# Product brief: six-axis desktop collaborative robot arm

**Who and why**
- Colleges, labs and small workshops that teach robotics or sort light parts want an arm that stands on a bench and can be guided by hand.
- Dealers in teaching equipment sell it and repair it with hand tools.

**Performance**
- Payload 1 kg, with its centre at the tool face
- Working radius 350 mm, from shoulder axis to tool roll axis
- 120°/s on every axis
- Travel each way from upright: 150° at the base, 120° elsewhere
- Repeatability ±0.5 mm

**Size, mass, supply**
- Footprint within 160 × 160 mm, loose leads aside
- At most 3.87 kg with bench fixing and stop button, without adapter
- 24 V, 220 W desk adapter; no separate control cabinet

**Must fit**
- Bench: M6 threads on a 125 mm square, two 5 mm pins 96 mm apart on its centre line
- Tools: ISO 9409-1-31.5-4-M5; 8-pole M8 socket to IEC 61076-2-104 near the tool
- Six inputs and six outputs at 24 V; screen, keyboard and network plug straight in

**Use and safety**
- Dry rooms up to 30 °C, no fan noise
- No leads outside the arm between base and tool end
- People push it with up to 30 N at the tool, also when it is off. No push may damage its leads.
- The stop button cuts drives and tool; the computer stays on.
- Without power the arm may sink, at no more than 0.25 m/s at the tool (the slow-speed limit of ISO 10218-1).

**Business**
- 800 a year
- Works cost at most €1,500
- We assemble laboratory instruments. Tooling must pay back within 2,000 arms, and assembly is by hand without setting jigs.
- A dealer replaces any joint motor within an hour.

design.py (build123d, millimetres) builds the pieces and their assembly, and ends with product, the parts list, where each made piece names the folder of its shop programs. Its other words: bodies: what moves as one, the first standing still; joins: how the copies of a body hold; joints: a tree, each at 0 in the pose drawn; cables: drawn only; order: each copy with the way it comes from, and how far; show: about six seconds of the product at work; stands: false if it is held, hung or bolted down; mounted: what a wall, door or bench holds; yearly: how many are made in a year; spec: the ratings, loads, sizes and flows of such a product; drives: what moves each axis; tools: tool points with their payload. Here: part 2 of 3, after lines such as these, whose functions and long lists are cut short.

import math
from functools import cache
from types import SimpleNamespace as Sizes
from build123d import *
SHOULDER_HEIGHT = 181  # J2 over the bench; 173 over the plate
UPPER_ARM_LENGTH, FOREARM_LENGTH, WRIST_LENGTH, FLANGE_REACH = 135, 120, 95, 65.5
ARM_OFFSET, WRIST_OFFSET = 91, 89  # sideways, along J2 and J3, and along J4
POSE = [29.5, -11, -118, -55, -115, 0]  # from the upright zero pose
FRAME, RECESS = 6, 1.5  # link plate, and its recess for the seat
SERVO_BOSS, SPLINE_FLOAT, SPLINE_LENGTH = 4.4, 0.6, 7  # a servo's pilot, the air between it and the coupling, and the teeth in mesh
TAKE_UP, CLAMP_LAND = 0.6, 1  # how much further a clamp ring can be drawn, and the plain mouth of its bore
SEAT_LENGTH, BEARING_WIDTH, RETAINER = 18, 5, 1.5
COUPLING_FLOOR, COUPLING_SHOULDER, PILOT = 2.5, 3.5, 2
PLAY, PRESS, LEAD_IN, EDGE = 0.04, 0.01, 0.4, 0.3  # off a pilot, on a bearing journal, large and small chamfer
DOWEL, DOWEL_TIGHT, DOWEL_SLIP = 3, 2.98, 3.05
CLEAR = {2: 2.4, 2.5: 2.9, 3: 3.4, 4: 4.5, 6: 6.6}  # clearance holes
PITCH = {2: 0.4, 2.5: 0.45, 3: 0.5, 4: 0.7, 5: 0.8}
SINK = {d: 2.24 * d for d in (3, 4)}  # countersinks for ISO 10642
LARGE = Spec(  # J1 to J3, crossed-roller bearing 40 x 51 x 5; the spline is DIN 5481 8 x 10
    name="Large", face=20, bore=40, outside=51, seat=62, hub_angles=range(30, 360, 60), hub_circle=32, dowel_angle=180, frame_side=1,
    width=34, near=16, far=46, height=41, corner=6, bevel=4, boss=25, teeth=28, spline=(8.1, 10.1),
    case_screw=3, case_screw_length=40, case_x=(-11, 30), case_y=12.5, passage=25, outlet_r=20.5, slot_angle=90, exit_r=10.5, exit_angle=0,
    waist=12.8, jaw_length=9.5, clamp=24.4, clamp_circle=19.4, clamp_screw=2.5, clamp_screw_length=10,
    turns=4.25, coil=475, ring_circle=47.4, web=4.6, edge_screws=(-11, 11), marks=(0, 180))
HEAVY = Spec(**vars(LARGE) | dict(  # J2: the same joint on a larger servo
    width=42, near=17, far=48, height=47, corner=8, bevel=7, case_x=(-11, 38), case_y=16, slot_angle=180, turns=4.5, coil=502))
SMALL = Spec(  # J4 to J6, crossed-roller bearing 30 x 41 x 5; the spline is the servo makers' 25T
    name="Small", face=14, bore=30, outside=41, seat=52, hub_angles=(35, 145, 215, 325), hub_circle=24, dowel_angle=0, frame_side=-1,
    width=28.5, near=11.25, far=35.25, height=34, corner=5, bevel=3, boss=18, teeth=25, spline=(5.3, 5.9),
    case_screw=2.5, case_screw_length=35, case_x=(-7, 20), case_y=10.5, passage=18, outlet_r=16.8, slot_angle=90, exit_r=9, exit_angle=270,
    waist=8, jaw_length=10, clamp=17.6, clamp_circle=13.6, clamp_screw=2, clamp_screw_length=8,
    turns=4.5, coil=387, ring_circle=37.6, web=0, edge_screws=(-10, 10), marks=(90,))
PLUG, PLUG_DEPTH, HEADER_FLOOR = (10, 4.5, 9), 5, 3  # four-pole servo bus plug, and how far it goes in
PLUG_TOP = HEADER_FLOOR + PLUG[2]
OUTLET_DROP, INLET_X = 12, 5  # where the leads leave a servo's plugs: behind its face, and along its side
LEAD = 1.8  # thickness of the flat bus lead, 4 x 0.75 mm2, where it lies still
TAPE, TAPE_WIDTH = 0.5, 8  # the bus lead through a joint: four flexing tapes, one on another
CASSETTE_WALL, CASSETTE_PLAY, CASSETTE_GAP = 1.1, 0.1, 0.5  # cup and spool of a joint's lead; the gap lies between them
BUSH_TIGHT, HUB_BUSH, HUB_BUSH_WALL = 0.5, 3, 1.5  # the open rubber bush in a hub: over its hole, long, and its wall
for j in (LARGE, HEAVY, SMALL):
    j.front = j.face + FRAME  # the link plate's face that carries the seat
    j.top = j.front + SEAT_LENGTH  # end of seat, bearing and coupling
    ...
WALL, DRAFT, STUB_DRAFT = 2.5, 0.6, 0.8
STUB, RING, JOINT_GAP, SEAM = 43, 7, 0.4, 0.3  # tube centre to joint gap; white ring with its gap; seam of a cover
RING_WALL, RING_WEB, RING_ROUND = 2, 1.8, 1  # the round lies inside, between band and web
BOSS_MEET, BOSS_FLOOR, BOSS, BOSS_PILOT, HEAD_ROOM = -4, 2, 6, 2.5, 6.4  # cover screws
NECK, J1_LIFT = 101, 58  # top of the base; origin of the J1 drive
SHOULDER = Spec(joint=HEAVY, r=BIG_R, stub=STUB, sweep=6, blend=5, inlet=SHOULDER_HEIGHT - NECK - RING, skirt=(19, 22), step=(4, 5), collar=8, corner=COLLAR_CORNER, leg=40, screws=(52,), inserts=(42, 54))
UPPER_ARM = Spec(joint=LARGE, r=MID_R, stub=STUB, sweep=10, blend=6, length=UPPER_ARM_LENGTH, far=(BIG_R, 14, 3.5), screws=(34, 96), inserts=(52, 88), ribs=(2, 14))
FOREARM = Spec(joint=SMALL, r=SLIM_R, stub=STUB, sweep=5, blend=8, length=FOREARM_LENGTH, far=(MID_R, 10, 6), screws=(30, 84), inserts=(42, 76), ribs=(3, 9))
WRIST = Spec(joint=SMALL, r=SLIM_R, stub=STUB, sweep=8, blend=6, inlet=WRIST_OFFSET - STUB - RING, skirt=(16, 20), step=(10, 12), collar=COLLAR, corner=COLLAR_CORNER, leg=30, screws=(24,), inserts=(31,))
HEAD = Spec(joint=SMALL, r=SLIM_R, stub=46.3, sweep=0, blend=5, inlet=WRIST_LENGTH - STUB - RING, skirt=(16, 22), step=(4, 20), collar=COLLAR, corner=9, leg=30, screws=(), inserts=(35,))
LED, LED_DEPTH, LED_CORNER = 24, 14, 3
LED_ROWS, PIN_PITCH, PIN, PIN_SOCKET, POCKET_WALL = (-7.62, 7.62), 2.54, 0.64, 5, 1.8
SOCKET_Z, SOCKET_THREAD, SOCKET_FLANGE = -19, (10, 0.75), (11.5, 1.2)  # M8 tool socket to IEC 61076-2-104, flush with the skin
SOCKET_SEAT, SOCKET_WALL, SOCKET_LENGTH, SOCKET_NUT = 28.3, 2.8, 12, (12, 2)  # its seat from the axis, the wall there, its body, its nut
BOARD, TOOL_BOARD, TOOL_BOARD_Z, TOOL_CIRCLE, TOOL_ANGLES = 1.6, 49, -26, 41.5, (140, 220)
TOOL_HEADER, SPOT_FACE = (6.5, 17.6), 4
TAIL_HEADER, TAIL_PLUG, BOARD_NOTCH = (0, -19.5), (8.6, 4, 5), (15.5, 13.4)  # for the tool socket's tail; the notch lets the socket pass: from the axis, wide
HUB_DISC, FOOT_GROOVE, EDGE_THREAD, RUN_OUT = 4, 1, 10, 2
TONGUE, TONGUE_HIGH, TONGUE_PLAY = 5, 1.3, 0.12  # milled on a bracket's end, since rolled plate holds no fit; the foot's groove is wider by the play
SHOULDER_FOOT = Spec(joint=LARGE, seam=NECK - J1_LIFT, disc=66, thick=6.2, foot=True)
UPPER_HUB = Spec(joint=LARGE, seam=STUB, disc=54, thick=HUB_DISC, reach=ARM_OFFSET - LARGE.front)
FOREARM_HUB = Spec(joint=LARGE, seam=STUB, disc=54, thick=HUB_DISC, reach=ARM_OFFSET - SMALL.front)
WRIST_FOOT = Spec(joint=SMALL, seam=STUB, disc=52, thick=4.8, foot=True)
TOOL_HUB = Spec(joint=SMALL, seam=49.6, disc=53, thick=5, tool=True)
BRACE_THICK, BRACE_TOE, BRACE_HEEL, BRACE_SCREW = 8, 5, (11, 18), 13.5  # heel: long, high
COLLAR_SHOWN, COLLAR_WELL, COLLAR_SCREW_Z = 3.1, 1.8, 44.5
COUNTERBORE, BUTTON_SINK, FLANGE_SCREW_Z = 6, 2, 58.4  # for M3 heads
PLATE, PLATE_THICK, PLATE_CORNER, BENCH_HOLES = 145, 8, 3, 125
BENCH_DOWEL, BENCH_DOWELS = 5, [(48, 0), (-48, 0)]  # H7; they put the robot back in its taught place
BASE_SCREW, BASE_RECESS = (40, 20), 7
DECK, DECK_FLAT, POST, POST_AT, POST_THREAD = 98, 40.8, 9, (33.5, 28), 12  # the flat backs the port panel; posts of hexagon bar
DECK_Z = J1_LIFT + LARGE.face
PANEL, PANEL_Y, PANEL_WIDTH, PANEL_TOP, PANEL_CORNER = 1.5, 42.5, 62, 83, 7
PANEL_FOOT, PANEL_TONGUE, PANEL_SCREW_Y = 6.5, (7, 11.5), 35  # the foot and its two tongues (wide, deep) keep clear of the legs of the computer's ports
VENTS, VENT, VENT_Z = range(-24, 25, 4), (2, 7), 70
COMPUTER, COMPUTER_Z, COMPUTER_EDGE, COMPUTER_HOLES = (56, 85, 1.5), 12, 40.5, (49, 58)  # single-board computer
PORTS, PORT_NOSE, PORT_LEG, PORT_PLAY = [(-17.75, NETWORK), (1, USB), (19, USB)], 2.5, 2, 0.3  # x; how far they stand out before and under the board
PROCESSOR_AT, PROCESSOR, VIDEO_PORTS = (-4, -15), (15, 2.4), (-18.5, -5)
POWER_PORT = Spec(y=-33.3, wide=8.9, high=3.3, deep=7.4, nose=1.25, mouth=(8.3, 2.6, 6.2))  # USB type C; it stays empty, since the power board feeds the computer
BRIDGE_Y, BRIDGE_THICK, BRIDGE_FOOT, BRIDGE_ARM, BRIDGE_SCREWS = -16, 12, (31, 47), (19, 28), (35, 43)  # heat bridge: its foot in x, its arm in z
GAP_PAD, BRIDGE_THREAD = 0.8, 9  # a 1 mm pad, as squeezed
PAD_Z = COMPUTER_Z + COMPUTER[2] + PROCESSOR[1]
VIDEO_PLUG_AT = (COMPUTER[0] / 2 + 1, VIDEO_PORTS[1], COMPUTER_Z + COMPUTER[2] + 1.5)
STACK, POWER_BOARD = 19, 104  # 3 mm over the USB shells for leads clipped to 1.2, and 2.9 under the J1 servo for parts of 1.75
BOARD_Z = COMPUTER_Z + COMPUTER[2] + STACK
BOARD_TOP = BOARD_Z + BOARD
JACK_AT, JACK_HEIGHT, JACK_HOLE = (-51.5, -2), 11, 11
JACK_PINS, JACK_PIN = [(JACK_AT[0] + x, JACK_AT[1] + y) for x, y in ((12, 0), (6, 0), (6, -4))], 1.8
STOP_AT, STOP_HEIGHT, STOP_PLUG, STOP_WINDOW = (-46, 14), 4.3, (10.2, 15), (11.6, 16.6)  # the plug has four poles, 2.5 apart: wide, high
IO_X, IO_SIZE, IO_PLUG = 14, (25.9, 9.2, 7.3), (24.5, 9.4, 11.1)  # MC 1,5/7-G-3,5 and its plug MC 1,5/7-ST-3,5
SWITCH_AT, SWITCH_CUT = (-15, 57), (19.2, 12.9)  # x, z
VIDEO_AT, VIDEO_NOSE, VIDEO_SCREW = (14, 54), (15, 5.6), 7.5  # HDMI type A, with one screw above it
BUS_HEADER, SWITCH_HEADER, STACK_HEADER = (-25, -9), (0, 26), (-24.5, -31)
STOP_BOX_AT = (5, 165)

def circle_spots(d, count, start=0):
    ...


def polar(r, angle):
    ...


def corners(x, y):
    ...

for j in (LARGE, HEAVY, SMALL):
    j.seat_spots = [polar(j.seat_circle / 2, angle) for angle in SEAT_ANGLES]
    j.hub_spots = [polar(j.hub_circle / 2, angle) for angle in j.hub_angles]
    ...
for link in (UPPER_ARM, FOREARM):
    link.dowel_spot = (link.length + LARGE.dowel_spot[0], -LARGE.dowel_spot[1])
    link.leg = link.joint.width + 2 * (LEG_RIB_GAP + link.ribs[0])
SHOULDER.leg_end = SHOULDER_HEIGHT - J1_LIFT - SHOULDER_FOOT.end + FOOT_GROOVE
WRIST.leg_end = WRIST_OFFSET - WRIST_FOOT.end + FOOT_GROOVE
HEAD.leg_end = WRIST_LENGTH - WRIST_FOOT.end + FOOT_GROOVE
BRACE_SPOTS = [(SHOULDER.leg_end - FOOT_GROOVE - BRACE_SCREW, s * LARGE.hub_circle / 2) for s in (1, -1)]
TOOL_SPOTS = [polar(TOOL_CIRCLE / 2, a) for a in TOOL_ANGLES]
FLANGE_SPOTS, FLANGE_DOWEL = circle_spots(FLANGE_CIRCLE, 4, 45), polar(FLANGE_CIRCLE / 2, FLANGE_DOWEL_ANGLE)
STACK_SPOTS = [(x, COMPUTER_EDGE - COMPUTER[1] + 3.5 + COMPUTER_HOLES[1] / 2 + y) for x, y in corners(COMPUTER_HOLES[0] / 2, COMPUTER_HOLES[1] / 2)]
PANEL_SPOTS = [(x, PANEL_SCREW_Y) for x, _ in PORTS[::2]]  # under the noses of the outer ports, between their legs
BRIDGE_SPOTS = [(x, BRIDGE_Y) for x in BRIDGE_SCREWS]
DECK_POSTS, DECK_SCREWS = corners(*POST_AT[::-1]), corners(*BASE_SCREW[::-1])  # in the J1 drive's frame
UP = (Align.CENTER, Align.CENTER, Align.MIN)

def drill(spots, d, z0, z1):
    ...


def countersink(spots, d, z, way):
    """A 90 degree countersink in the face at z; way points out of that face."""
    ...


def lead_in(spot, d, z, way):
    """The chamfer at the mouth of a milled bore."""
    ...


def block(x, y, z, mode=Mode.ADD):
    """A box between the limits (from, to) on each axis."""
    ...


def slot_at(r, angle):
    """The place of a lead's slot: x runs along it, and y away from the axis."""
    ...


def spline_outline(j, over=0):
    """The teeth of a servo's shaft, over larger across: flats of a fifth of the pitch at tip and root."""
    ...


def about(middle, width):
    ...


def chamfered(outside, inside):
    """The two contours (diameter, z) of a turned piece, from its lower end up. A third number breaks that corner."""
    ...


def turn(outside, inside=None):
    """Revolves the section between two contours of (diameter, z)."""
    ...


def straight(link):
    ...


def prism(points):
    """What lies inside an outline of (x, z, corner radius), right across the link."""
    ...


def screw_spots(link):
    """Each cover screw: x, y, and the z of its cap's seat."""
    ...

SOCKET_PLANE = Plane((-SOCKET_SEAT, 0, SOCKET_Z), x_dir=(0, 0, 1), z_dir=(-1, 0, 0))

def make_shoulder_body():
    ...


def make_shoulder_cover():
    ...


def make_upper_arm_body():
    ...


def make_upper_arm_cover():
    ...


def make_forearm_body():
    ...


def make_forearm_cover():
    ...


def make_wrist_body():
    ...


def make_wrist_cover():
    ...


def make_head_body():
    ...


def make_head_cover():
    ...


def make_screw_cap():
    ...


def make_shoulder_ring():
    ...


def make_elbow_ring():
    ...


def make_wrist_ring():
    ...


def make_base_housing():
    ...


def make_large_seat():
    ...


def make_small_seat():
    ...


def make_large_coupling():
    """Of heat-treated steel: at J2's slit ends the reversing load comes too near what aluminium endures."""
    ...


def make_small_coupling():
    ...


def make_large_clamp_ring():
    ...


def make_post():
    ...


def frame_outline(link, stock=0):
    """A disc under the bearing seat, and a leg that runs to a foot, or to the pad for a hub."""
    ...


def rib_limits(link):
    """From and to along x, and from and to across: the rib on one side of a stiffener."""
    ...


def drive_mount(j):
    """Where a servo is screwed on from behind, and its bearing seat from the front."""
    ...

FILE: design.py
def frame(link):
    j = link.joint
    with BuildPart() as plate:
        extrude(Pos(0, 0, j.face) * frame_outline(link), amount=FRAME)
        drive_mount(j)
        shell_spots = [(x, 0) for x in link.inserts]
        drill(shell_spots, CLEAR[3], j.face, j.front)
        countersink(shell_spots, SINK[3], j.face, -1)
        if straight(link):
            drill([(link.length, 0)], LARGE.passage, j.face, j.front)
            lead_in((link.length, 0), LARGE.passage, j.front, 1)
            drill([(link.length + x, y) for x, y in LARGE.hub_spots], CLEAR[3], j.face, j.front)
            drill([link.dowel_spot], DOWEL_SLIP, j.face, j.front)
            span, (inner, outer) = rib_limits(link)  # the ribs make a channel of it, against a sideways push
            for across in ((inner, outer), (-outer, -inner)):
                block(span, across, (j.face - link.ribs[1], j.face))
        else:
            end, middle = link.leg_end, j.face + FRAME / 2
            for side in (1, -1):
                flank, out = middle + side * TONGUE / 2, middle + side * FRAME
                add(prism([(end - TONGUE_HIGH, out, 0), (end - TONGUE_HIGH, flank, 0), (end - EDGE, flank, 0), (end, flank - side * EDGE, 0), (end, out, 0)]), mode=Mode.SUBTRACT)
            for d, depth in ((3, EDGE_THREAD), (3 - PITCH[3], EDGE_THREAD + RUN_OUT)):
                with Locations(*[Plane.YZ.offset(link.leg_end - depth) * Pos(y, j.face + FRAME / 2) for y in j.edge_screws]):
                    Cylinder(d / 2, depth, align=UP, mode=Mode.SUBTRACT)
        if link is HEAD:
            drill(TOOL_SPOTS, 3, j.face, j.front)
            drill(TOOL_SPOTS, SPOT_FACE, j.front - RECESS, j.front)
        if link is SHOULDER:
            drill(BRACE_SPOTS, 3, j.face, j.front)
    return plate.part


def make_shoulder_bracket():
    return frame(SHOULDER)


def brace_outline(stock=0):
    """From the toe, under a screw of the hub at x = 0, to the heel, against the bracket."""
    (long, high), back, toe = BRACE_HEEL, LARGE.face + stock, BRACE_THICK / 2
    step = LARGE.face - long
    with BuildSketch() as outline:
        Polygon((-toe, -stock), (back, -stock), (back, high), (step, high), (step, high / 2), (toe, BRACE_TOE), (-toe, BRACE_TOE), align=None)
        for corner in ((step, high / 2), (toe, BRACE_TOE)):
            fillet(outline.vertices().sort_by_distance((*corner, 0))[0], 2)
    return outline.sketch


def make_shoulder_brace():
    """Two of these hold the shoulder's bracket square on its foot when the arm is pushed sideways."""
    with BuildPart() as brace:
        extrude(brace_outline(), amount=BRACE_THICK)
        with Locations(Plane((0, 0, BRACE_THICK / 2), z_dir=(0, 1, 0)), Plane((0, BRACE_SCREW, BRACE_THICK / 2), z_dir=(1, 0, 0))):
            Cylinder(CLEAR[3] / 2, LARGE.face, align=UP, mode=Mode.SUBTRACT)
    return brace.part


def make_upper_arm_stiffener():
    return frame(UPPER_ARM)


def make_forearm_stiffener():
    return frame(FOREARM)


def make_wrist_bracket():
    return frame(WRIST)


def make_head_bracket():
    return frame(HEAD)


def deck_outline():
    with BuildSketch() as outline:
        Circle(DECK / 2)
        split(bisect_by=Plane.YZ.offset(-DECK_FLAT))
    return outline.sketch


def make_deck():
    j = LARGE
    with BuildPart() as deck:
        extrude(Pos(0, 0, j.face) * deck_outline(), amount=FRAME)
        drive_mount(j)
        drill(DECK_POSTS, CLEAR[4], j.face, j.front)
        countersink(DECK_POSTS, SINK[4], j.front, 1)
        drill(DECK_SCREWS, 3, j.face, j.front)
    return deck.part


def plate_outline():
    with BuildSketch() as outline:
        RectangleRounded(PLATE, PLATE, PLATE_CORNER)
    return outline.sketch


def make_mounting_plate():
    with BuildPart() as plate:
        extrude(plate_outline(), amount=PLATE_THICK)
        drill(corners(BENCH_HOLES / 2, BENCH_HOLES / 2), CLEAR[6], 0, PLATE_THICK)
        drill(corners(*POST_AT), CLEAR[4], 0, PLATE_THICK)
        countersink(corners(*POST_AT), SINK[4], 0, -1)
        drill(STACK_SPOTS, 2.5, 0, PLATE_THICK)
        drill(PANEL_SPOTS, 3, 0, PLATE_THICK)
        drill(BRIDGE_SPOTS, CLEAR[3], 0, PLATE_THICK)
        countersink(BRIDGE_SPOTS, SINK[3], 0, -1)
        drill(BENCH_DOWELS, BENCH_DOWEL, 0, PLATE_THICK)
    return plate.part


def bridge_outline(stock=0):
    """Seen from the side: a foot on the plate, an arm over the computer's edge, and a pedestal over the processor."""
    (toe, heel), (low, high), (nose, step) = BRIDGE_FOOT, BRIDGE_ARM, about(PROCESSOR_AT[0], PROCESSOR[0])
    sole, pedestal = PLATE_THICK - stock, PAD_Z + GAP_PAD - stock
    with BuildSketch() as outline:
        Polygon((toe, sole), (heel, sole), (heel, high), (nose, high), (nose, pedestal), (step, pedestal), (step, low), (toe, low), align=None)
        for corner in ((toe, low), (step, low), (heel, high), (nose, high)):
            fillet(outline.vertices().sort_by_distance((*corner, 0))[0], 2)
    return outline.sketch


def make_heat_bridge():
    """It leads the processor's 6 W into the mounting plate: 3.5 K/W with its pad, and 2 K/W from the plate to the room."""
    with BuildPart() as bridge:
        extrude(Plane.XZ.offset(-BRIDGE_Y) * bridge_outline(), amount=BRIDGE_THICK / 2, both=True)
        for d, depth in ((3, BRIDGE_THREAD), (3 - PITCH[3], BRIDGE_THREAD + RUN_OUT)):
            drill(BRIDGE_SPOTS, d, PLATE_THICK, PLATE_THICK + depth)
    return bridge.part


def panel_openings():
    """x, z of the middle, wide, high."""
    ports = [(x, COMPUTER_Z + COMPUTER[2] + p.high / 2, p.wide + 2 * (p.flare[0] + PORT_PLAY), p.high + 2 * (p.flare[1] + PORT_PLAY)) for x, p in PORTS]
    terminals = [(s * IO_X, BOARD_TOP + IO_PLUG[2] / 2, IO_SIZE[0] + 0.5, IO_PLUG[2] + 1.2) for s in (1, -1)]
    vents = [(x, VENT_Z, *VENT) for x in VENTS]
    return [*ports, *terminals, *vents, (*SWITCH_AT, *SWITCH_CUT), (*VIDEO_AT, *(size + 0.4 for size in VIDEO_NOSE))]


def make_port_panel():
    """Its foot is screwed to the plate, and its top leans on the deck's flat."""
    with BuildPart() as panel:
        with BuildSketch(Plane.YZ) as section:
            with Locations((PANEL_Y, PLATE_THICK)):
                Rectangle(PANEL_FOOT, PANEL, align=(Align.MAX, Align.MIN))
                Rectangle(PANEL, PANEL_TOP - PLATE_THICK, align=(Align.MAX, Align.MIN))
            fillet(section.vertices().sort_by_distance((PANEL_Y, PLATE_THICK, 0))[0], 2 * PANEL)
            fillet(section.vertices().sort_by_distance((PANEL_Y - PANEL, PLATE_THICK + PANEL, 0))[0], PANEL)
        extrude(amount=PANEL_WIDTH / 2, both=True)
        chamfer(panel.edges().filter_by(Axis.Y).group_by(Axis.Z)[-1], PANEL_CORNER)
        with Locations(Plane.XZ.offset(-PANEL_Y) * Pos(VIDEO_AT[0], VIDEO_AT[1] + VIDEO_SCREW)):
            Cylinder(CLEAR[3] / 2, PANEL, align=UP, mode=Mode.SUBTRACT)
        for x, _ in PANEL_SPOTS:
            block(about(x, PANEL_TONGUE[0]), (PANEL_Y - PANEL_TONGUE[1], PANEL_Y - PANEL_FOOT), (PLATE_THICK, PLATE_THICK + PANEL))
        for x, z, wide, high in panel_openings():
            block(about(x, wide), about(PANEL_Y, 2 * PANEL + 1), about(z, high), Mode.SUBTRACT)
        drill(PANEL_SPOTS, CLEAR[3], PLATE_THICK, PLATE_THICK + PANEL)
    return panel.part


# ---- Boards
def power_board_outline():
    with BuildSketch() as outline:
        Circle(POWER_BOARD / 2)
        split(bisect_by=Plane.XZ.offset(-COMPUTER_EDGE))
        for x, y in corners(*POST_AT):
            SlotCenterPoint((1.2 * x, 1.2 * y), (x, y), POST + 2.5, mode=Mode.SUBTRACT)
    return outline.sketch


def make_power_board():
    with BuildPart() as board:
        extrude(power_board_outline(), amount=BOARD)
        drill(STACK_SPOTS, 2.7, 0, BOARD)
        drill(JACK_PINS, JACK_PIN, 0, BOARD)
    return board.part


def make_tool_board():
    with BuildPart() as board:
        with BuildSketch():
            Circle(TOOL_BOARD / 2)
            with Locations((-BOARD_NOTCH[0], 0)):
                RectangleRounded(TOOL_BOARD / 2, BOARD_NOTCH[1], 2, align=(Align.MAX, Align.CENTER), mode=Mode.SUBTRACT)
        extrude(amount=BOARD)
        drill([*TOOL_SPOTS, (0, 0)], 3.2, 0, BOARD)
    return board.part


# ---- Bought pieces, to their outer sizes
def outlet_place(j):
    """The plug of the lead that goes on through the joint. It faces the plate's slot."""
    return slot_at(j.outlet_r, j.slot_angle) * Pos(0, 0, j.face - OUTLET_DROP)


def inlet_place(j):
    """The plug of the lead that arrives. It lies on the servo's side, where fingers reach it once the servo is in."""
    return Plane((INLET_X, j.inlet_y, 0), x_dir=(0, 0, 1), z_dir=(1, 0, 0)).location


def servo_case(j):
    """Bus servo: motor, spur gears, magnetic encoder and driver in one case, with a socket in and a socket out."""
    back = j.face - j.height
    with BuildPart() as case:
        with BuildSketch(Plane.XY.offset(back)):
            with Locations(((j.far - j.near) / 2, 0)):
                RectangleRounded(j.far + j.near, j.width, j.corner)
        extrude(amount=j.height)
        chamfer(case.edges().group_by(Axis.Z)[0], j.bevel)
        with Locations((0, 0, j.face)):
            Cylinder(j.boss / 2, SERVO_BOSS, align=UP)
        for plug in (outlet_place(j), inlet_place(j)):
            with Locations(plug * Pos(0, 0, -PLUG[2])):
                with Locations((0, 0, -1)):
                    Box(PLUG[0] + 2, PLUG[1] + 3, PLUG_DEPTH + 1, align=UP)
                Box(*PLUG, align=UP, mode=Mode.SUBTRACT)
        drill([(0, 0)], j.spline[1] + 0.1, j.face - 4.05, j.face + SERVO_BOSS)
        drill(j.case_spots, CLEAR[j.case_screw], back, j.face)
        drill(j.case_spots, 2 * j.case_screw, back, j.case_head)
        drill([(0, 0)], 3, back, back + 5)  # the tapped hole that such servos have opposite their output
    return case.part


def servo_output(j):
    """The splined shaft."""
    start, end = j.face + SERVO_BOSS, j.low + SPLINE_LENGTH
    with BuildPart() as output:
        with BuildSketch(Plane.XY.offset(start)):
            Polygon(*spline_outline(j, PRESS), align=None)
        extrude(amount=end - start)
        with Locations((0, 0, j.face - 4)):
            Cylinder((j.spline[1] + 0.04) / 2, SERVO_BOSS + 4, align=UP)
    return output.part


def inner_ring(j):
    with BuildPart() as ring:
        turn(*chamfered([(j.bore + 3.6, 0), (j.bore + 3.6, BEARING_WIDTH)], [(j.bore, 0, 0.3), (j.bore, BEARING_WIDTH, 0.3)]))
    return ring.part


def outer_ring(j):
    """With its rollers."""
    w, rim = BEARING_WIDTH, j.outside - 3.6
    with BuildPart() as ring:
        turn(*chamfered([(j.outside, 0, 0.3), (j.outside, w, 0.3)], [(rim, 0), (rim, 0.4), (j.bore + 3.7, 0.4), (j.bore + 3.7, w - 0.4), (rim, w - 0.4), (rim, w)]))
    return ring.part


def make_screw(kind, d, length):
    head = {"cap": [(1.5 * d + 1 - 0.25 * (d < 3), 0), (1.5 * d + 1 - 0.25 * (d < 3), 0.9 * d), (1.65 * d, d)],
            "button": [(1.9 * d, 0), (1.9 * d, 0.08 * d), (1.7 * d, 0.25 * d), (0.9 * d, 0.55 * d)],
            "pan": [(2 * d - 0.3 * (d > 2), 0), (2 * d - 0.3 * (d > 2), 0.4 * d), (1.2 * d, 0.8 * d)],
            "sunk": [(2.24 * d, 0)]}[kind]
    tip = [(0.6, -length), (d, 0.8 * d - length)] if kind == "pan" and d > 2 else [(0.78 * d, -length), (d, 0.11 * d - length)]
    with BuildPart() as screw:
        turn([*tip, (d, -0.62 * d * (kind == "sunk")), *head])
        with BuildSketch(Plane.XY.offset(head[-1][1])):
            RegularPolygon(0.4 * d if kind == "cap" else 0.33 * d, 6, major_radius=False)
        extrude(amount=-0.4 * d, mode=Mode.SUBTRACT)
    return screw.part


def make_dowel(length):
    with BuildPart() as dowel:
        turn([(DOWEL - 0.6, 0), (DOWEL, 0.3), (DOWEL, length - 0.3), (DOWEL - 0.6, length)])
    return dowel.part


def make_sleeve(outside, bore, z0, z1):
    with BuildPart() as sleeve:
        turn([(outside, z0), (outside, z1)], [(bore, z0), (bore, z1)])
    return sleeve.part


def hub_bush(j):
    """An open rubber bush that lines the mouth of a hub's bore. A plug passes through it."""
    return make_sleeve(j.hub_bore + BUSH_TIGHT, j.hub_bore - 2 * HUB_BUSH_WALL, -HUB_BUSH, 0)


def make_spacer(d, flats, length, stud):
    with BuildPart() as spacer:
        with BuildSketch():
            RegularPolygon(flats / 2, 6, major_radius=False)
        extrude(amount=length)
        with Locations((0, 0, -stud)):
            Cylinder(d / 2, stud, align=UP)
        drill([(0, 0)], d, max(length - 8, 1), length)
    return spacer.part


def make_plug(size=PLUG):
    """Its lead leaves at the origin. One corner is cut off as a key."""
    with BuildPart() as plug:
        block(about(0, size[0]), about(0, size[1]), (-size[2], 0))
        chamfer(plug.edges().filter_by(Axis.Z).sort_by_distance((size[0], size[1], 0))[0], 1)
    return plug.part


def make_header(size=PLUG, floor=HEADER_FLOOR, depth=PLUG_DEPTH):
    """Upright socket on a board, for one plug."""
    with BuildPart() as header:
        block(about(0, size[0] + 2), about(0, size[1] + 2), (0, floor + depth))
        with Locations((0, 0, floor + size[2])):
            add(make_plug(size), mode=Mode.SUBTRACT)
    return header.part


def make_computer():
    wide, long, thick = COMPUTER
    with BuildPart() as computer:
        with BuildSketch():
            with Locations((0, COMPUTER_EDGE - long / 2)):
                RectangleRounded(wide, long, 3)
        extrude(amount=thick)
        nose = COMPUTER_EDGE + PORT_NOSE
        for x, p in PORTS:
            block(about(x, p.wide), (nose - p.deep, nose), (thick, thick + p.high))
            block(about(x, p.wide + 2 * p.flare[0]), (nose - 0.8, nose), about(thick + p.high / 2, p.high + 2 * p.flare[1]))
            for low, high in p.mouths:
                block(about(x, 12), (nose - 9.5, nose), (thick + low, thick + high), Mode.SUBTRACT)
            with Locations(*[(x + side * p.legs[0], y, -PORT_LEG) for side in (1, -1) for y in p.legs[1]]):
                Cylinder(p.leg / 2, PORT_LEG, align=UP)
            block(about(x, p.pins[0]), p.pins[1], (-PORT_LEG, 0))
        block(about(0, 12), (COMPUTER_EDGE - long + 1.5, COMPUTER_EDGE - long + 13), (-1.5, 0))  # card holder
        block(about(STACK_HEADER[0], 4), (-36.9, 12.9), (-PORT_LEG, 0))
        block(*(about(middle, PROCESSOR[0]) for middle in PROCESSOR_AT), (thick, thick + PROCESSOR[1]))
        for y in VIDEO_PORTS:  # HDMI type D
            block((wide / 2 - 6, wide / 2 + 1), about(y, 6.6), (thick, thick + 3))
            block((wide / 2 - 4, wide / 2 + 1), about(y, 5.8), (thick + 0.4, thick + 2.6), Mode.SUBTRACT)
        p, front = POWER_PORT, wide / 2 + POWER_PORT.nose
        block((front - p.deep, front), about(p.y, p.wide), (thick, thick + p.high))
        block((front - p.mouth[2], front), about(p.y, p.mouth[0]), about(thick + p.high / 2, p.mouth[1]), Mode.SUBTRACT)
        block(about(-4, 15), about(2, 10), (thick, thick + 1))  # memory
        block(about(STACK_HEADER[0], 5), (-37.4, 13.4), (thick, thick + 2.5))
        block(about(STACK_HEADER[0], 3.2), about(STACK_HEADER[1], 10.8), (thick + 2.5, thick + 8.5))
        drill(STACK_SPOTS, 2.7, 0, thick)
    return computer.part


def make_gap_pad():
    with BuildPart() as pad:
        Box(PROCESSOR[0], BRIDGE_THICK, GAP_PAD, align=UP)
    return pad.part


def make_video_plug():
    """Angled HDMI type D plug. It enters along -x."""
    with BuildPart() as plug:
        block((-5, 0), about(0, 5.8), about(0, 2.2))
        block((0, 10), about(0, 9), about(0, 5))
    return plug.part


def make_video_socket():
    """HDMI type A, screwed behind the panel, whose inner face is z = 0."""
    wide, high = VIDEO_NOSE
    with BuildPart() as socket:
        block(about(0, wide + 2), about(0, high + 2), (-12, 0))
        block(about(0, 6), (0, VIDEO_SCREW + 3), (-5, 0))
        block(about(0, wide), about(0, high), (0, PANEL))
        block(about(0, 14), about(0, 4.55), (PANEL - 9, PANEL), Mode.SUBTRACT)
        drill([(0, VIDEO_SCREW)], 3, -5, 0)
    return socket.part


def make_stacking_socket():
    with BuildPart() as socket:
        block(about(0, 5), about(0, 12.7), (2.5 - STACK, 0))
        block(about(0, 3.2), about(0, 10.8), (2.5 - STACK, 8.5 - STACK), Mode.SUBTRACT)
    return socket.part


def make_io_terminal():
    wide, deep, high = IO_SIZE
    with BuildPart() as terminal:
        block(about(0, wide), (-deep, 0), (0, high))
        with Locations(*[Plane.XZ * Pos(3.5 * k, high / 2) for k in range(-3, 4)]):
            Box(2.8, 4.6, 6, align=UP, mode=Mode.SUBTRACT)
    return terminal.part


def make_io_plug():
    wide, long, high = IO_PLUG
    with BuildPart() as plug:
        block(about(0, wide), (0, long), (0, high))
        with Locations(*[Plane.XZ * Pos(3.5 * k, IO_SIZE[2] / 2) for k in range(-3, 4)]):
            Box(2.8, 4.6, 6, align=UP)
            with Locations((0, 0, -long)):
                Box(2.4, 3, 6, align=UP, mode=Mode.SUBTRACT)
        drill([(3.5 * k, long / 2) for k in range(-3, 4)], 2.6, high - 2, high)
    return plug.part


def make_power_jack():
    with BuildPart() as jack:
        block((0, 14), about(0, 9), (0, JACK_HEIGHT + 4.5))
        with Locations(Plane.YZ * Pos(0, JACK_HEIGHT)):
            Cylinder(5.5 / 2, 10, align=UP, mode=Mode.SUBTRACT)
    return jack.part


def make_power_plug():
    with BuildPart() as plug:
        turn([(5.5, -9.5), (5.5, 0), (9.5, 0), (9.5, 12), (7, 14), (6, 23)])
    return plug.part


def make_stop_socket():
    with BuildPart() as socket:
        block((0, 12), about(0, 12), (0, 2 * STOP_HEIGHT))
        block((0, 8), about(0, 10), about(STOP_HEIGHT, 6.6), Mode.SUBTRACT)
    return socket.part


def make_stop_plug():
    with BuildPart() as plug:
        block((-24, 0), about(0, STOP_PLUG[0]), (0, STOP_PLUG[1]))
        fillet(plug.edges().filter_by(Axis.X), 1)
        block((0, 8), about(0, 10), about(STOP_HEIGHT, 6.6))
    return plug.part


def make_switch():
    with BuildPart() as switch:
        block(about(0, 21), about(0, 15), (0, 2))
        block(about(0, 19), about(0, 12.7), (-11, 0))
        block(about(0, 7.8), about(0, 4.8), (-17.1, -11))
        with BuildSketch(Plane.XZ):
            Polygon((-8.3, 2), (8.3, 2), (8.3, 5.1), (-8.3, 3), align=None)
        extrude(amount=5, both=True)
    return switch.part


def make_stop_box():
    with BuildPart() as box:
        with BuildSketch():
            RectangleRounded(68, 68, 6)
        extrude(amount=50)
        fillet(box.edges().group_by(Axis.Z)[-1], 3)
        with Locations(Plane.YZ.offset(-46) * Pos(0, 14)):
            Cylinder(7, 12, align=UP)
        block(about(0, 62), about(0, 62), (3, 47), Mode.SUBTRACT)
        drill([(0, 0)], 22, 30, 50)
    return box.part


def make_stop_button():
    with BuildPart() as button:
        turn([(22, 30), (22, 50), (29, 50), (29, 58), (22, 58), (22, 66), (40, 66), (40, 72), (34, 76), (18, 78)])
    return button.part


def make_led_module():
    """Its window faces -z. It is held by its pins, and a nail lifts it by the groove round its case."""
    with BuildPart() as module:
        with BuildSketch():
            RectangleRounded(LED, LED, LED_CORNER)
        extrude(amount=-LED_DEPTH)
        with BuildSketch(Plane.XY.offset(1.5 - LED_DEPTH)):
            Rectangle(LED + 1, LED + 1)
            RectangleRounded(LED - 1, LED - 1, LED_CORNER - 0.5, mode=Mode.SUBTRACT)
        extrude(amount=1, mode=Mode.SUBTRACT)
        with Locations((0, 0, -LED_DEPTH)):
            Box(LED - 4, LED - 4, 0.3, align=UP, mode=Mode.SUBTRACT)
            with GridLocations(3.6, 3.6, 5, 5):
                Cylinder(1.2, 0.8, align=UP, mode=Mode.SUBTRACT)
        with Locations(*[(x, PIN_PITCH * k) for x, top in zip(LED_ROWS, (3, 2)) for k in range(-2, top)]):
            Box(PIN, PIN, PIN_SOCKET - 1, align=UP)
    return module.part


def make_pin_socket(open_poles):
    """Five poles long. The strip for the short row has its fifth pole blanked, so that the module goes in one way only."""
    with BuildPart() as socket:
        block(about(0, PIN_PITCH), about(0, 5 * PIN_PITCH), (0, PIN_SOCKET))
        with Locations(*[(0, PIN_PITCH * (k - 2)) for k in range(open_poles)]):
            Box(PIN, PIN, PIN_SOCKET - 0.5, align=UP, mode=Mode.SUBTRACT)
    return socket.part

def make_tool_socket():
    """Its flange bears on z = 0. A plug's M8 x 1 sleeve screws into the ring round the contacts."""
    (flange, mouth), d = SOCKET_FLANGE, SOCKET_THREAD[0]
    with BuildPart() as socket:
        turn([(d, -SOCKET_LENGTH), (d, 0), (flange, 0), (flange, mouth)],
             [(0, -SOCKET_LENGTH), (0, mouth - 0.5), (5.2, mouth - 0.5), (5.2, mouth - 7), (8, mouth - 7), (8, mouth)])
        drill([*circle_spots(3.3, 7), (0, 0)], 0.7, mouth - 5, mouth)
    return socket.part


def make_socket_nut():
    with BuildPart() as nut:
        with BuildSketch():
            RegularPolygon(SOCKET_NUT[0] / 2, 6, major_radius=False)
            Circle(SOCKET_THREAD[0] / 2, mode=Mode.SUBTRACT)
        extrude(amount=-SOCKET_NUT[1])
    return nut.part


# ---- Where the links stand
def square_to(z, way):
    """The next link's frame, z along the last axis, with its own axis pointing that way."""
    return Plane((0, 0, z), x_dir=(0, 0, -1), z_dir=way).location


FLIP = Rot(180, 0, 0)
FRAMES = [Pos(0, 0, J1_LIFT) * Rot(0, 0, -90)]  # of the link that holds each drive
TURNED = []  # the same frames, turned with the joint
for angle, step in zip(POSE, (square_to(SHOULDER_HEIGHT - J1_LIFT, (1, 0, 0)), Pos(-UPPER_ARM_LENGTH, 0, ARM_OFFSET) * FLIP, Pos(-FOREARM_LENGTH, 0, ARM_OFFSET) * FLIP,
                              square_to(WRIST_OFFSET, (-1, 0, 0)), square_to(WRIST_LENGTH, (-1, 0, 0)), Location())):
    TURNED.append(FRAMES[-1] * Rot(0, 0, angle))
    FRAMES.append(TURNED[-1] * step)
WORLD = Location()
LINKS = ["base", "shoulder", "upper arm", "forearm", "wrist", "head", "flange"]
JOINTS = [LARGE, HEAVY, LARGE, SMALL, SMALL, SMALL]
SERVOS = ["Base servo", "Shoulder servo", "Arm servo", "Pitch servo", "Wrist servo", "Wrist servo"]
CARRIERS = ["Deck", "Shoulder bracket", "Upper arm stiffener", "Forearm stiffener", "Wrist bracket", "Head bracket"]
PLACES, BODIES, JOINS, ORDER, DRIVES = {}, {name: [] for name in LINKS}, [], [], []
X, Y, Z = Vector(1, 0, 0), Vector(0, 1, 0), Vector(0, 0, 1)


def point(frame, *p):
    return [round(v, 3) for v in (frame * Pos(*p)).position]


def way(frame, v):
    return [round(c, 6) for c in (frame * Pos(v)).position - frame.position]


def spots(frame, points, z, up=1):
    return [frame * Pos(x, y, z) * (FLIP if up < 0 else WORLD) for x, y in points]


def place(piece, link, where):
    """Adds copies of a piece to a link, and gives their names."""
    names = []
    for location in where if isinstance(where, list) else [where]:
        PLACES.setdefault(piece, []).append(location)
        names.append(f"{piece}-{len(PLACES[piece])}")
    BODIES[LINKS[link]] += names
    return names


def put(steps, names, frame=None, direction=Z, travel=60):
    steps.append({"put": names, **({"from": way(frame, direction), "travel": travel} if frame else {})})
    return names


def group(steps, name, inner, frame, direction, travel=90):
    steps.append({"group": name, "steps": inner})
    put(steps, ["@" + name], frame, direction, travel)


def fasten(steps, piece, link, frame, points, z, up=1, travel=60):
    """Screws or pins that go in along the frame's z."""
    return put(steps, place(piece, link, spots(frame, points, z, up)), frame, Z * up, travel)


def join(names, other, how):
    JOINS.extend([name, other[0], how] for name in names)


def plug_in(steps, k, where, *moves):
    """A bus plug, into a servo that is in its place. The moves lead from its socket to the open back of the link."""
    plug = place("Bus plug", k, FRAMES[k] * where)
    steps.append({"put": plug, "path": [way(FRAMES[k], v) for v in (*moves, Z * -60)]})
    join(plug, DRIVES[k], "press")


def fit_servo(steps, k, shaft):
    """The servo slides into the coupling's jaws from behind. The clamp ring is drawn tight, which centres the servo on the bearing, and only then
    are its own screws tightened. With those out and the ring let go, it comes out that way too, and leaves the joint whole."""
    j, frame = JOINTS[k], FRAMES[k]
    DRIVES.append(place(SERVOS[k], k, frame) + place(SERVOS[k] + " output", k + 1, TURNED[k]))
    put(steps, DRIVES[k], frame, -Z, 90)
    if k == 4:  # the upper arm stands behind the wrist, so this one comes in from the side
        steps[-1] = {"put": DRIVES[k], "path": [way(frame, Z * -43), way(frame, X * -70)]}
    join(DRIVES[k][1:], shaft, "clamp")
    fasten(steps, f"Cap screw M{j.case_screw}x{j.case_screw_length}", k, frame, j.case_spots, j.case_head, -1, j.case_screw_length + 20)
    plug_in(steps, k, inlet_place(j), X * (PLUG_DEPTH + 0.5))
    plug_in(steps, k, outlet_place(j), Z * (PLUG_DEPTH + 0.5), Vector(polar(PLUG[0] + 1.5, j.slot_angle + 90)))


def fit_drive(steps, k):
    """Seat, coupling with its bearing, retainer and stop ring from the front; then the servo. The lead is wound on the bench, in plain view:
    one fold in the spool's window, its turns counted on the drum, and the cup put over it with the other fold in its own window."""
    j, frame, turned, unit = JOINTS[k], FRAMES[k], TURNED[k], []
    put(steps, place(j.name + " seat", k, frame), frame)
    shaft = put(unit, place(j.name + " coupling", k + 1, turned))
    low = Pos(0, 0, j.top - BEARING_WIDTH)
    inner = place(j.name + " bearing inner ring", k + 1, turned * low)
    put(unit, inner + place(j.name + " bearing outer ring", k, frame * low), frame, Z, 20)
    join(inner, shaft, "press")
    dowel, sunk = {1: ("Dowel 3x30", 4), 2: ("Dowel 3x35", 4)}.get(k, ("Dowel 3x10", 5))
    join(fasten(unit, dowel, k + 1, turned, [j.dowel_spot], j.top - sunk), shaft, "press")
    if k < 5:
        put(unit, place(j.name + " lead spool", k + 1, turned * slot_at(0, j.exit_angle) * Pos(0, 0, j.under - TAKE_UP) * Rot(0, 180, 0)), frame, -Z, 20)
    put(unit, place(j.name + " clamp ring", k + 1, turned), frame, -Z, 20)
    fasten(unit, f"Cap screw M{j.clamp_screw}x{j.clamp_screw_length}", k + 1, turned, j.clamp_spots, j.under + COUPLING_FLOOR)
    if k < 5:
        put(unit, place(j.name + " lead cup", k, frame * slot_at(0, j.slot_angle) * Pos(0, 0, j.front - RECESS)), frame, -Z, 20)
    group(steps, f"J{k + 1} coupling", unit, frame, Z)
    if k < 5:
        put(steps, place(j.name + " retainer", k, frame * Pos(0, 0, j.top)), frame)
        fasten(steps, "Button screw M2.5x25", k, frame, j.seat_spots, j.top + RETAINER)
        put(steps, place(j.name + " stop ring", k + 1, turned * Pos(0, 0, j.top)), frame)
    else:
        put(steps, place("Collar", k, frame), frame)
        fasten(steps, "Cap screw M2.5x30", k, frame, j.seat_spots, COLLAR_SCREW_Z)
    fit_servo(steps, k, shaft)


def fit_ring(steps, k, h, piece):
    """The white ring of joint k, under its hub."""
    put(steps, place(piece, k + 1, TURNED[k] * Pos(0, 0, h.seam + JOINT_GAP)), TURNED[k], -Z, 30)
    fasten(steps, "Pan screw M2x5", k + 1, TURNED[k], h.joint.ring_spots, h.under - RING_WEB, -1, 30)


def fit_hub_bush(steps, k, hub, z, up):
    join(put(steps, place(JOINTS[k].name + " hub bush", k + 1, TURNED[k] * Pos(0, 0, z)), TURNED[k], Z * up, 30), hub, "press")


def fit_frame(steps, k, link, name):
    """A link's body with its inserts, and the plate that it is screwed to."""
    j, frame, at = link.joint, FRAMES[k], [(x, 0) for x in link.inserts]
    body = put(steps, place(name + " body", k, frame))
    join(fasten(steps, "Insert", k, frame, at, j.front, -1), body, "press")  # knurled, and melted in with a hot tip
    plate = place(CARRIERS[k], k, frame)
    if straight(link):
        put(steps, plate, frame, -Z)
    else:  # the leg is tucked under the collar
        steps.append({"put": plate, "path": [way(frame, v) for v in (Z * (-11 if link is SHOULDER else -8), X * -5, Z * -60)]})
    fasten(steps, "Countersunk screw M3x10", k, frame, at, j.face, -1)


def fit_cover(k, link, name):
    frame = FRAMES[k]
    cover = place(name + " cover", k, frame)
    ORDER.append({"put": cover, "path": [way(frame, Z * -43), way(frame, X * -70)]})
    fasten(ORDER, "Plastics screw 2.9x13", k, frame, [s[:2] for s in screw_spots(link)], BOSS_MEET - BOSS_FLOOR, -1)
    caps = place("Screw cap", k, [frame * Pos(x, y, z) * FLIP * Rot(0, 0, 180 * (y > 0)) for x, y, z in screw_spots(link)])
    join(put(ORDER, caps, frame, -Z, 30), cover, "press")


def fit_elbow(k, link, name, h, foot, ring):
    """Shoulder, wrist and head: a bracket on a foot."""
    steps, before = [], TURNED[k - 1]
    fit_frame(steps, k, link, name)
    fit_hub_bush(steps, k - 1, put(steps, place(foot, k, before), before, -Z, 40), h.end - EDGE, -1)
    fasten(steps, "Button screw M3x12", k, before, h.joint.edge_spots, h.under, -1)
    fit_ring(steps, k - 1, h, ring)
    toes = [(x, y) for x, y in h.joint.hub_spots if link is SHOULDER and abs(x) < 1]
    if toes:
        braces = place("Shoulder brace", k, [before * Plane((x, y + BRACE_THICK / 2, h.end), x_dir=X, z_dir=-Y).location for x, y in toes])
        steps.append({"put": braces, "path": [way(before, Z * 10), way(before, X * -70)]})
        fasten(steps, "Cap screw M3x16", k, FRAMES[k], BRACE_SPOTS, LARGE.face - BRACE_HEEL[0], -1)
    group(ORDER, name.lower() + " shell", steps, before, Z)
    fasten(ORDER, "Button screw M3x20", k, before, [spot for spot in h.joint.hub_spots if spot not in toes], h.end, 1, 120)
    if toes:
        fasten(ORDER, "Button screw M3x25", k, before, toes, h.end + BRACE_TOE, 1, 120)
    fit_drive(ORDER, k)


def fit_arm(k, link, name, h, ring, screw):
    """Upper arm and forearm: a stiffener on a hub."""
    steps, unit, before = [], [], TURNED[k - 1]
    fit_hub_bush(unit, k - 1, put(unit, place(name + " hub", k, before)), h.end + PILOT - EDGE, 1)
    fit_ring(unit, k - 1, h, ring)
    group(ORDER, name.lower() + " hub", unit, before, Z)
    fit_frame(steps, k, link, name)
    fit_drive(steps, k)
    group(ORDER, name.lower() + " shell", steps, before, Z)
    fasten(ORDER, screw, k, before, h.joint.hub_spots, h.end + FRAME)


def fit_base():
    """To reach the boards, four screws come out from below, and housing, deck and arm lift off the plate as one."""
    put(ORDER, place("Mounting plate", 0, WORLD))
    panel = put(ORDER, place("Port panel", 0, WORLD), WORLD)
    fasten(ORDER, "Button screw M3x8", 0, WORLD, PANEL_SPOTS, PLATE_THICK + PANEL)
    fasten(ORDER, "Spacer sleeve", 0, WORLD, STACK_SPOTS[:2], PLATE_THICK)
    computer = place("Computer", 0, Pos(0, 0, COMPUTER_Z))
    ORDER.append({"put": computer, "path": [[0, -3, 0], [0, 0, 80]]})
    put(ORDER, place("Spacer sleeve", 0, spots(WORLD, STACK_SPOTS[2:], PLATE_THICK)), WORLD, -Y, 20)  # these two slide in after it, as its header's pins pass over one
    fasten(ORDER, "Spacer M2.5x19", 0, WORLD, STACK_SPOTS, COMPUTER_Z + COMPUTER[2])
    join(put(ORDER, place("Video plug", 0, Pos(*VIDEO_PLUG_AT)), WORLD, X, 20), computer, "press")
    unit = []
    bridge = put(unit, place("Heat bridge", 0, WORLD))
    join(put(unit, place("Gap pad", 0, Pos(PROCESSOR_AT[0], BRIDGE_Y, PAD_Z)), WORLD, -Z, 20), bridge, "glue")
    group(ORDER, "heat bridge", unit, WORLD, Z)
    fasten(ORDER, "Countersunk screw M3x16", 0, WORLD, BRIDGE_SPOTS, 0, -1, 30)
    unit = []
    board = put(unit, place("Power board", 0, Pos(0, 0, BOARD_Z)))
    jack, stop = place("Power jack", 0, Pos(*JACK_AT, BOARD_TOP)), place("Stop socket", 0, Pos(*STOP_AT, BOARD_TOP))
    headers = place("Bus header", 0, Pos(*BUS_HEADER, BOARD_TOP) * Rot(0, 0, 90)) + place("Switch header", 0, Pos(*SWITCH_HEADER, BOARD_TOP))
    terminals = place("IO terminal", 0, [Pos(s * IO_X, COMPUTER_EDGE, BOARD_TOP) for s in (1, -1)])
    join(put(unit, jack + stop + headers + terminals, WORLD, Z, 20), board, "solder")
    socket = put(unit, place("Stacking socket", 0, Pos(*STACK_HEADER, BOARD_Z)), WORLD, -Z, 20)
    join(socket, board, "solder")
    join(socket, computer, "press")
    group(ORDER, "power board", unit, WORLD, Z)
    fasten(ORDER, "Button screw M2.5x8", 0, WORLD, STACK_SPOTS, BOARD_TOP)
    behind = Plane((VIDEO_AT[0], PANEL_Y - PANEL, VIDEO_AT[1]), x_dir=-X, z_dir=Y).location
    ORDER.append({"put": place("Video socket", 0, behind), "path": [[0, -5, 0], [0, 0, 60]]})
    fasten(ORDER, "Button screw M3x6", 0, behind, [(0, VIDEO_SCREW)], PANEL, 1, 30)
    join(put(ORDER, place("Bus plug", 0, Pos(*BUS_HEADER, BOARD_TOP + PLUG_TOP) * Rot(0, 0, 90)), WORLD), headers[:1], "press")
    join(put(ORDER, place("Switch plug", 0, Pos(*SWITCH_HEADER, BOARD_TOP + PLUG_TOP)), WORLD), headers[1:], "press")
    join(put(ORDER, place("Power switch", 0, Pos(SWITCH_AT[0], PANEL_Y, SWITCH_AT[1]) * Rot(-90, 0, 0)), WORLD, Y, 30), panel, "snap")
    fasten(ORDER, "Post", 0, WORLD, corners(*POST_AT), PLATE_THICK, 1, 80)
    fasten(ORDER, "Countersunk screw M4x16", 0, WORLD, corners(*POST_AT), 0, -1, 30)
    unit = []
    put(unit, place("Deck", 0, FRAMES[0]))
    fit_drive(unit, 0)
    group(ORDER, "J1 drive", unit, WORLD, Z)
    fasten(ORDER, "Countersunk screw M4x16", 0, WORLD, corners(*POST_AT), DECK_Z + FRAME)
    put(ORDER, place("Base housing", 0, WORLD), WORLD, Z, 120)
    fasten(ORDER, "Button screw M3x8", 0, WORLD, corners(*BASE_SCREW), DECK_Z + FRAME + BOSS_FLOOR)
    for s, terminal in zip((1, -1), terminals):
        join(put(ORDER, place("IO plug", 0, Pos(s * IO_X, COMPUTER_EDGE, BOARD_TOP)), WORLD, Y, 30), [terminal], "press")
    return jack, stop


def fit_tool_board():
    """On two spacers from the bracket, and a short one from the servo's back."""
    frame, unit, under = FRAMES[5], [], TOOL_BOARD_Z - BOARD
    fasten(ORDER, "Spacer M3x40", 5, frame, TOOL_SPOTS, SMALL.face, -1)
    fasten(ORDER, "Spacer M3x6", 5, frame, [(0, 0)], SMALL.face - SMALL.height, -1)
    board = put(unit, place("Tool board", 5, frame * Pos(0, 0, under)))
    header = place("Tool header", 5, frame * Pos(*TOOL_HEADER, TOOL_BOARD_Z))
    join(put(unit, header, frame, Z, 20), board, "solder")
    sockets = [place(strip, 5, frame * Pos(x, 0, under - PIN_SOCKET))[0] for strip, x in zip(("Pin socket", "Keyed pin socket"), LED_ROWS)]
    tail = place("Tail header", 5, frame * Pos(*TAIL_HEADER, under) * FLIP)
    join(put(unit, sockets + tail, frame, -Z, 20), board, "solder")
    join(put(unit, place("Bus plug", 5, frame * Pos(*TOOL_HEADER, TOOL_BOARD_Z + PLUG_TOP)), frame, Z, 20), header, "press")
    group(ORDER, "tool board", unit, frame, -Z, 50)
    fasten(ORDER, "Button screw M3x8", 5, frame, TOOL_SPOTS, under, -1)
    join(fasten(ORDER, "Tail plug", 5, frame, [TAIL_HEADER], under - 1 - TAIL_PLUG[2], -1, 20), tail, "press")
    return sockets


def fit_head_cover(sockets):
    """The cover carries the tool socket, whose tail is plugged as the cover comes on. One screw holds it."""
    frame, under, unit = FRAMES[5], TOOL_BOARD_Z - BOARD, []
    put(unit, place("Head cover", 5, frame))
    put(unit, place("Tool socket", 5, frame * SOCKET_PLANE.location), frame, -X, 20)
    unit.append({"put": place("Socket nut", 5, frame * SOCKET_PLANE.location * Pos(0, 0, -SOCKET_WALL)), "path": [way(frame, X * SOCKET_LENGTH), way(frame, Z * 60)]})
    group(ORDER, "head cover", unit, frame, -Z, 70)
    fasten(ORDER, "Button screw M3x8", 5, frame, [(0, 0)], under - WALL, -1)
    join(sockets, put(ORDER, place("LED module", 5, frame * Pos(0, 0, under - PIN_SOCKET)), frame, -Z, 30), "press")


def fit_flange():
    unit, frame = [], TURNED[5]
    hub = put(unit, place("Tool hub", 6, frame))
    join(fasten(unit, "Dowel 3x8", 6, frame, [FLANGE_DOWEL], TOOL_HUB.under + 0.5), hub, "press")
    fit_ring(unit, 5, TOOL_HUB, "Wrist ring")
    group(ORDER, "tool hub", unit, frame, Z)
    fasten(ORDER, "Button screw M3x25", 6, frame, SMALL.hub_spots, TOOL_HUB.end - BUTTON_SINK)
    put(ORDER, place("Tool flange", 6, frame), frame)
    fasten(ORDER, "Cap screw M3x6", 6, frame, FLANGE_SPOTS, FLANGE_SCREW_Z)


# ---- Leads
LEAD_BEND, TAPE_FOLD, TAIL = 5.8, 3, 2.7  # least radius of the bus leads where they lie still; a tape's fold, as drawn; the tool socket's tail
COIL_PITCH, COIL_CROSSING = TAPE + 0.05, 0.5  # from turn to turn; the turns that a coil takes from the cup's wall to the spool


def bent(start, heading, side, moves):
    """Points and directions along a lead. A move is a straight length, or (roll, angle, radius): it rolls about the lead, then bends toward its side."""
    p, t, n = Vector(start), Vector(heading).normalized(), Vector(side).normalized()
    out = [(p, t)]
    for move in moves:
        if isinstance(move, tuple):
            roll, angle, radius = move
            n = n.rotate(Axis((0, 0, 0), t), roll)
            axis, centre, count = Axis((0, 0, 0), t.cross(n)), p + n * radius, math.ceil(angle / 30)
            for _ in range(count):
                t, n = t.rotate(axis, angle / count), n.rotate(axis, angle / count)
                p = centre - n * radius
                out.append((p, t))
        else:
            p += t * move
            out.append((p, t))
    return out


def on(link, frame, path):
    return [[LINKS[link], point(frame, *p), way(frame, Vector(t))] for p, t in path]


def routed(points, radius):
    """Points and directions along a lead that takes each corner on that radius."""
    p = [Vector(corner) for corner in points]
    out = [(p[0], (p[1] - p[0]).normalized())]
    for a, b, c in zip(p, p[1:], p[2:]):
        u, v = (b - a).normalized(), (c - b).normalized()
        out += bent(b - u * radius * math.tan(math.radians(u.get_angle(v)) / 2), u, v - u * u.dot(v), [(0, round(u.get_angle(v), 6), radius)])
    out.append((p[-1], (p[-1] - p[-2]).normalized()))
    return [b for a, b in zip([None, *out], out) if not a or (b[0] - a[0]).length > 0.3]


def coil_radii(j, turns, count):
    """The lead stands on edge like a clock's spring: some turns lie against the cup's wall, and the rest on the spool. Its length decides how many.
    At either stop over half a turn still lies on each, so the folds never move, and the bend never changes hand."""
    low, high = 0, turns - COIL_CROSSING
    for _ in range(30):
        outer = (low + high) / 2
        radii = []
        for t in (turns * n / count for n in range(count + 1)):
            share = (1 - math.cos(math.pi * min(max((t - outer) / COIL_CROSSING, 0), 1))) / 2
            radii.append((j.cup_r - COIL_PITCH * (t + 0.6)) * (1 - share) + (j.spool_r + COIL_PITCH * (turns - t + 0.6)) * share)
        low, high = (outer, high) if math.tau * turns * sum(radii) / len(radii) < j.coil else (low, outer)
    return radii


def coil(k):
    """Up through the plate's slot, clockwise round the spool, and on up to the coupling's slot."""
    j = JOINTS[k]
    outer, inner, z = j.cup_r, j.spool_r - CASSETTE_WALL / 2, j.clamp_top - j.coil_room / 2
    total = 360 * j.turns - POSE[k]
    first, last, count = math.degrees(TAPE_FOLD / outer), math.degrees(TAPE_FOLD / inner), round(total / 30)
    angles = [j.slot_angle - first - (total - first - last) * n / count for n in range(count + 1)]
    ring = [Vector(*polar(r, angle), z) for r, angle in zip(coil_radii(j, total / 360, count), angles)]
    headings = [Vector(polar(1, angles[0] - 90)), *((b - a).normalized() for a, b in zip(ring, ring[2:])), Vector(polar(1, angles[-1] - 90))]
    foot, head = polar(outer, j.slot_angle), polar(inner, j.slot_angle - total)
    return [(Vector(*foot, j.face), Z), (Vector(*foot, z - TAPE_FOLD), Z), *zip(ring, headings), (Vector(*head, z + TAPE_FOLD), Z), (Vector(*head, j.under + 1), Z)]


def joint_lead(k):
    """From one servo up through its plate, round the spool, through disc and hub, and along the next servo's side to its plug."""
    j, link, path = JOINTS[k], (SHOULDER, UPPER_ARM, FOREARM, WRIST, HEAD)[k], coil(k)
    start, inward = path[-1][0], j.spool_r - CASSETTE_WALL / 2 - j.hub_bore / 4
    swerve = math.degrees(math.acos(1 - inward / (2 * TAPE_FOLD)))
    to_axis = bent(start, Z, (-start.X, -start.Y, 0), [(0, swerve, TAPE_FOLD), (180, swerve, TAPE_FOLD)])
    far, y = link.joint.far, link.joint.inlet_y
    if straight(link):
        beyond = [(link.length, 0, link.joint.front), (link.length, 0, 0), (far + 30, 0, 0), (far + 8, y, 0)]
    else:
        x = far + (1.1 if link is WRIST else 3)
        beyond = [(link.leg_end + HUB_BUSH, 0, 0), (x, 0, 0), (x, y, 0)]
    through = on(k, FRAMES[k], [(outlet_place(j).position, Z), *path, *to_axis[1:]])
    return {"d": TAPE, "finish": "white plastic", "through": through + on(k + 1, FRAMES[k + 1], routed([*beyond, (INLET_X, y, 0)], LEAD_BEND))}


def cable(d, link, frame, path, finish="black rubber"):
    return {"d": d, "finish": finish, "through": on(link, frame, path)}


POWER_LEAD = bent((JACK_AT[0] - 23, JACK_AT[1], BOARD_TOP + JACK_HEIGHT), -X, (0, 0.5, -0.87), [(0, 90, 12), 28])
FERRITE = Plane(POWER_LEAD[-2][0] - POWER_LEAD[-2][1], z_dir=POWER_LEAD[-1][1]).location


def leads():
    out = [cable(4, 0, WORLD, [*POWER_LEAD, ((-86.5, 34, 2), Y), ((-95, 120, 2), Y)]),
           cable(4, 0, WORLD, [((STOP_AT[0] - 18, STOP_AT[1] + STOP_PLUG[0] / 2, BOARD_TOP + STOP_PLUG[1] / 2), Y), ((-64, 55, 26), (0, 0.8, -0.6)), ((-64, 95, 10), Y),
                               ((-64, STOP_BOX_AT[1] - 20, 14), Y), ((STOP_BOX_AT[0] - 46, STOP_BOX_AT[1], 14), X)])]
    top, (x, z) = BOARD_TOP + PLUG_TOP, SWITCH_AT
    for side, y, crest in ((-2.5, 26.5, 68), (2.5, 30, 73)):
        start = (SWITCH_HEADER[0] + side, SWITCH_HEADER[1])
        out.append(cable(2.2, 0, WORLD, routed([(*start, top), (*start, crest), (x + side, y, crest), (x + side, y, z + 2.4)], 7), "red rubber"))
    (x, y, z), corner = VIDEO_PLUG_AT, [1.17 * v for v in POST_AT]  # the video lead is flat, and rises behind a post
    out.append(cable(0.5, 0, WORLD, routed([(x + 10, y, z), (x + 15, y, z), (x + 15, 22, z), (*corner, z), (*corner, VIDEO_AT[1]), (33, 37, VIDEO_AT[1]),
                                            (VIDEO_AT[0] + VIDEO_NOSE[0] / 2 + 1, 37, VIDEO_AT[1])], 3)))
    x, y, z = point(FRAMES[0], *inlet_place(LARGE).position)  # J1's lead has a loop, so that the arm can be lifted off before it is unplugged
    out.append(cable(LEAD, 0, WORLD, routed([(*BUS_HEADER, top), (*BUS_HEADER, 54), (-44, BUS_HEADER[1], 54), (-44, 16, 54), (-32, 16, 68), (-32, -18, 68), (x, -18, z), (x, y, z)], LEAD_BEND)))
    out += [joint_lead(k) for k in range(5)]
    x, y, z = outlet_place(SMALL).position
    top, aside = TOOL_BOARD_Z + PLUG_TOP, 2 * LEAD_BEND + 1.5  # J6's lead arches over its plug, and comes back under the socket
    arch = [(x, y, z), (x, y, z + LEAD_BEND + 1), (x + aside, y, z + LEAD_BEND + 1), (x + aside, y, top + 9.5), (*TOOL_HEADER, top + 3), (*TOOL_HEADER, top)]
    out.append(cable(LEAD, 5, FRAMES[5], routed(arch, LEAD_BEND)))
    r, z, x = 21.5, -42, SOCKET_LENGTH - SOCKET_SEAT - 3  # the tail lies round the LED module's pocket
    ring = [(*polar(r, angle), z) for angle in range(135, -46, -30)]
    path = [(x, 0, SOCKET_Z - SOCKET_THREAD[0] / 2), (x, 0, z), *ring, (*TAIL_HEADER, z), (*TAIL_HEADER, TOOL_BOARD_Z - BOARD - 1 - TAIL_PLUG[2])]
    return out + [cable(TAIL, 5, FRAMES[5], routed(path, 8.2))]


def lay_out():
    jack, stop = fit_base()
    fit_elbow(1, SHOULDER, "Shoulder", SHOULDER_FOOT, "Shoulder foot", "Shoulder ring")
    fit_arm(2, UPPER_ARM, "Upper arm", UPPER_HUB, "Shoulder ring", "Cap screw M3x35")
    fit_arm(3, FOREARM, "Forearm", FOREARM_HUB, "Elbow ring", "Cap screw M3x40")
    fit_elbow(4, WRIST, "Wrist", WRIST_FOOT, "Wrist foot", "Wrist ring")
    fit_elbow(5, HEAD, "Head", WRIST_FOOT, "Wrist foot", "Wrist ring")
    sockets = fit_tool_board()
    fit_flange()
    for k, link, name in ((1, SHOULDER, "Shoulder"), (2, UPPER_ARM, "Upper arm"), (3, FOREARM, "Forearm"), (4, WRIST, "Wrist")):
        fit_cover(k, link, name)
    fit_head_cover(sockets)
    join(put(ORDER, place("Stop plug", 0, Pos(*STOP_AT, BOARD_TOP)), WORLD, -X, 30), stop, "press")
    join(put(ORDER, place("Power plug", 0, Pos(*JACK_AT, BOARD_TOP + JACK_HEIGHT) * Rot(0, -90, 0)), WORLD, -X, 12), jack, "press")
    put(ORDER, place("Ferrite", 0, FERRITE), WORLD, -X, 30)
    put(ORDER, place("Stop box", 0, Pos(*STOP_BOX_AT, 0)) + place("Stop button", 0, Pos(*STOP_BOX_AT, 0)), WORLD, Y, 60)


def copies(piece, shape):
    return [location * shape for location in PLACES[piece]]


lay_out()

if __name__ == "__main__":
    assembly = Compound(children=[
        *copies("Shoulder body", make_shoulder_body()),  # Shoulder body
        *copies("Shoulder cover", make_shoulder_cover()),  # Shoulder cover
        *copies("Upper arm body", make_upper_arm_body()),  # Upper arm body
        *copies("Upper arm cover", make_upper_arm_cover()),  # Upper arm cover
        *copies("Forearm body", make_forearm_body()),  # Forearm body
        *copies("Forearm cover", make_forearm_cover()),  # Forearm cover
        *copies("Wrist body", make_wrist_body()),  # Wrist body
        *copies("Wrist cover", make_wrist_cover()),  # Wrist cover
        *copies("Head body", make_head_body()),  # Head body
        *copies("Head cover", make_head_cover()),  # Head cover
        *copies("Shoulder ring", make_shoulder_ring()),  # Shoulder ring
        *copies("Elbow ring", make_elbow_ring()),  # Elbow ring
        *copies("Wrist ring", make_wrist_ring()),  # Wrist ring
        *copies("Screw cap", make_screw_cap()),  # Screw cap
        *copies("Base housing", make_base_housing()),  # Base housing
        *copies("Mounting plate", make_mounting_plate()),  # Mounting plate
        *copies("Deck", make_deck()),  # Deck
        *copies("Post", make_post()),  # Post
        *copies("Large seat", make_large_seat()),  # Large seat
        *copies("Small seat", make_small_seat()),  # Small seat
        *copies("Large coupling", make_large_coupling()),  # Large coupling
        *copies("Small coupling", make_small_coupling()),  # Small coupling
        *copies("Large clamp ring", make_large_clamp_ring()),  # Large clamp ring
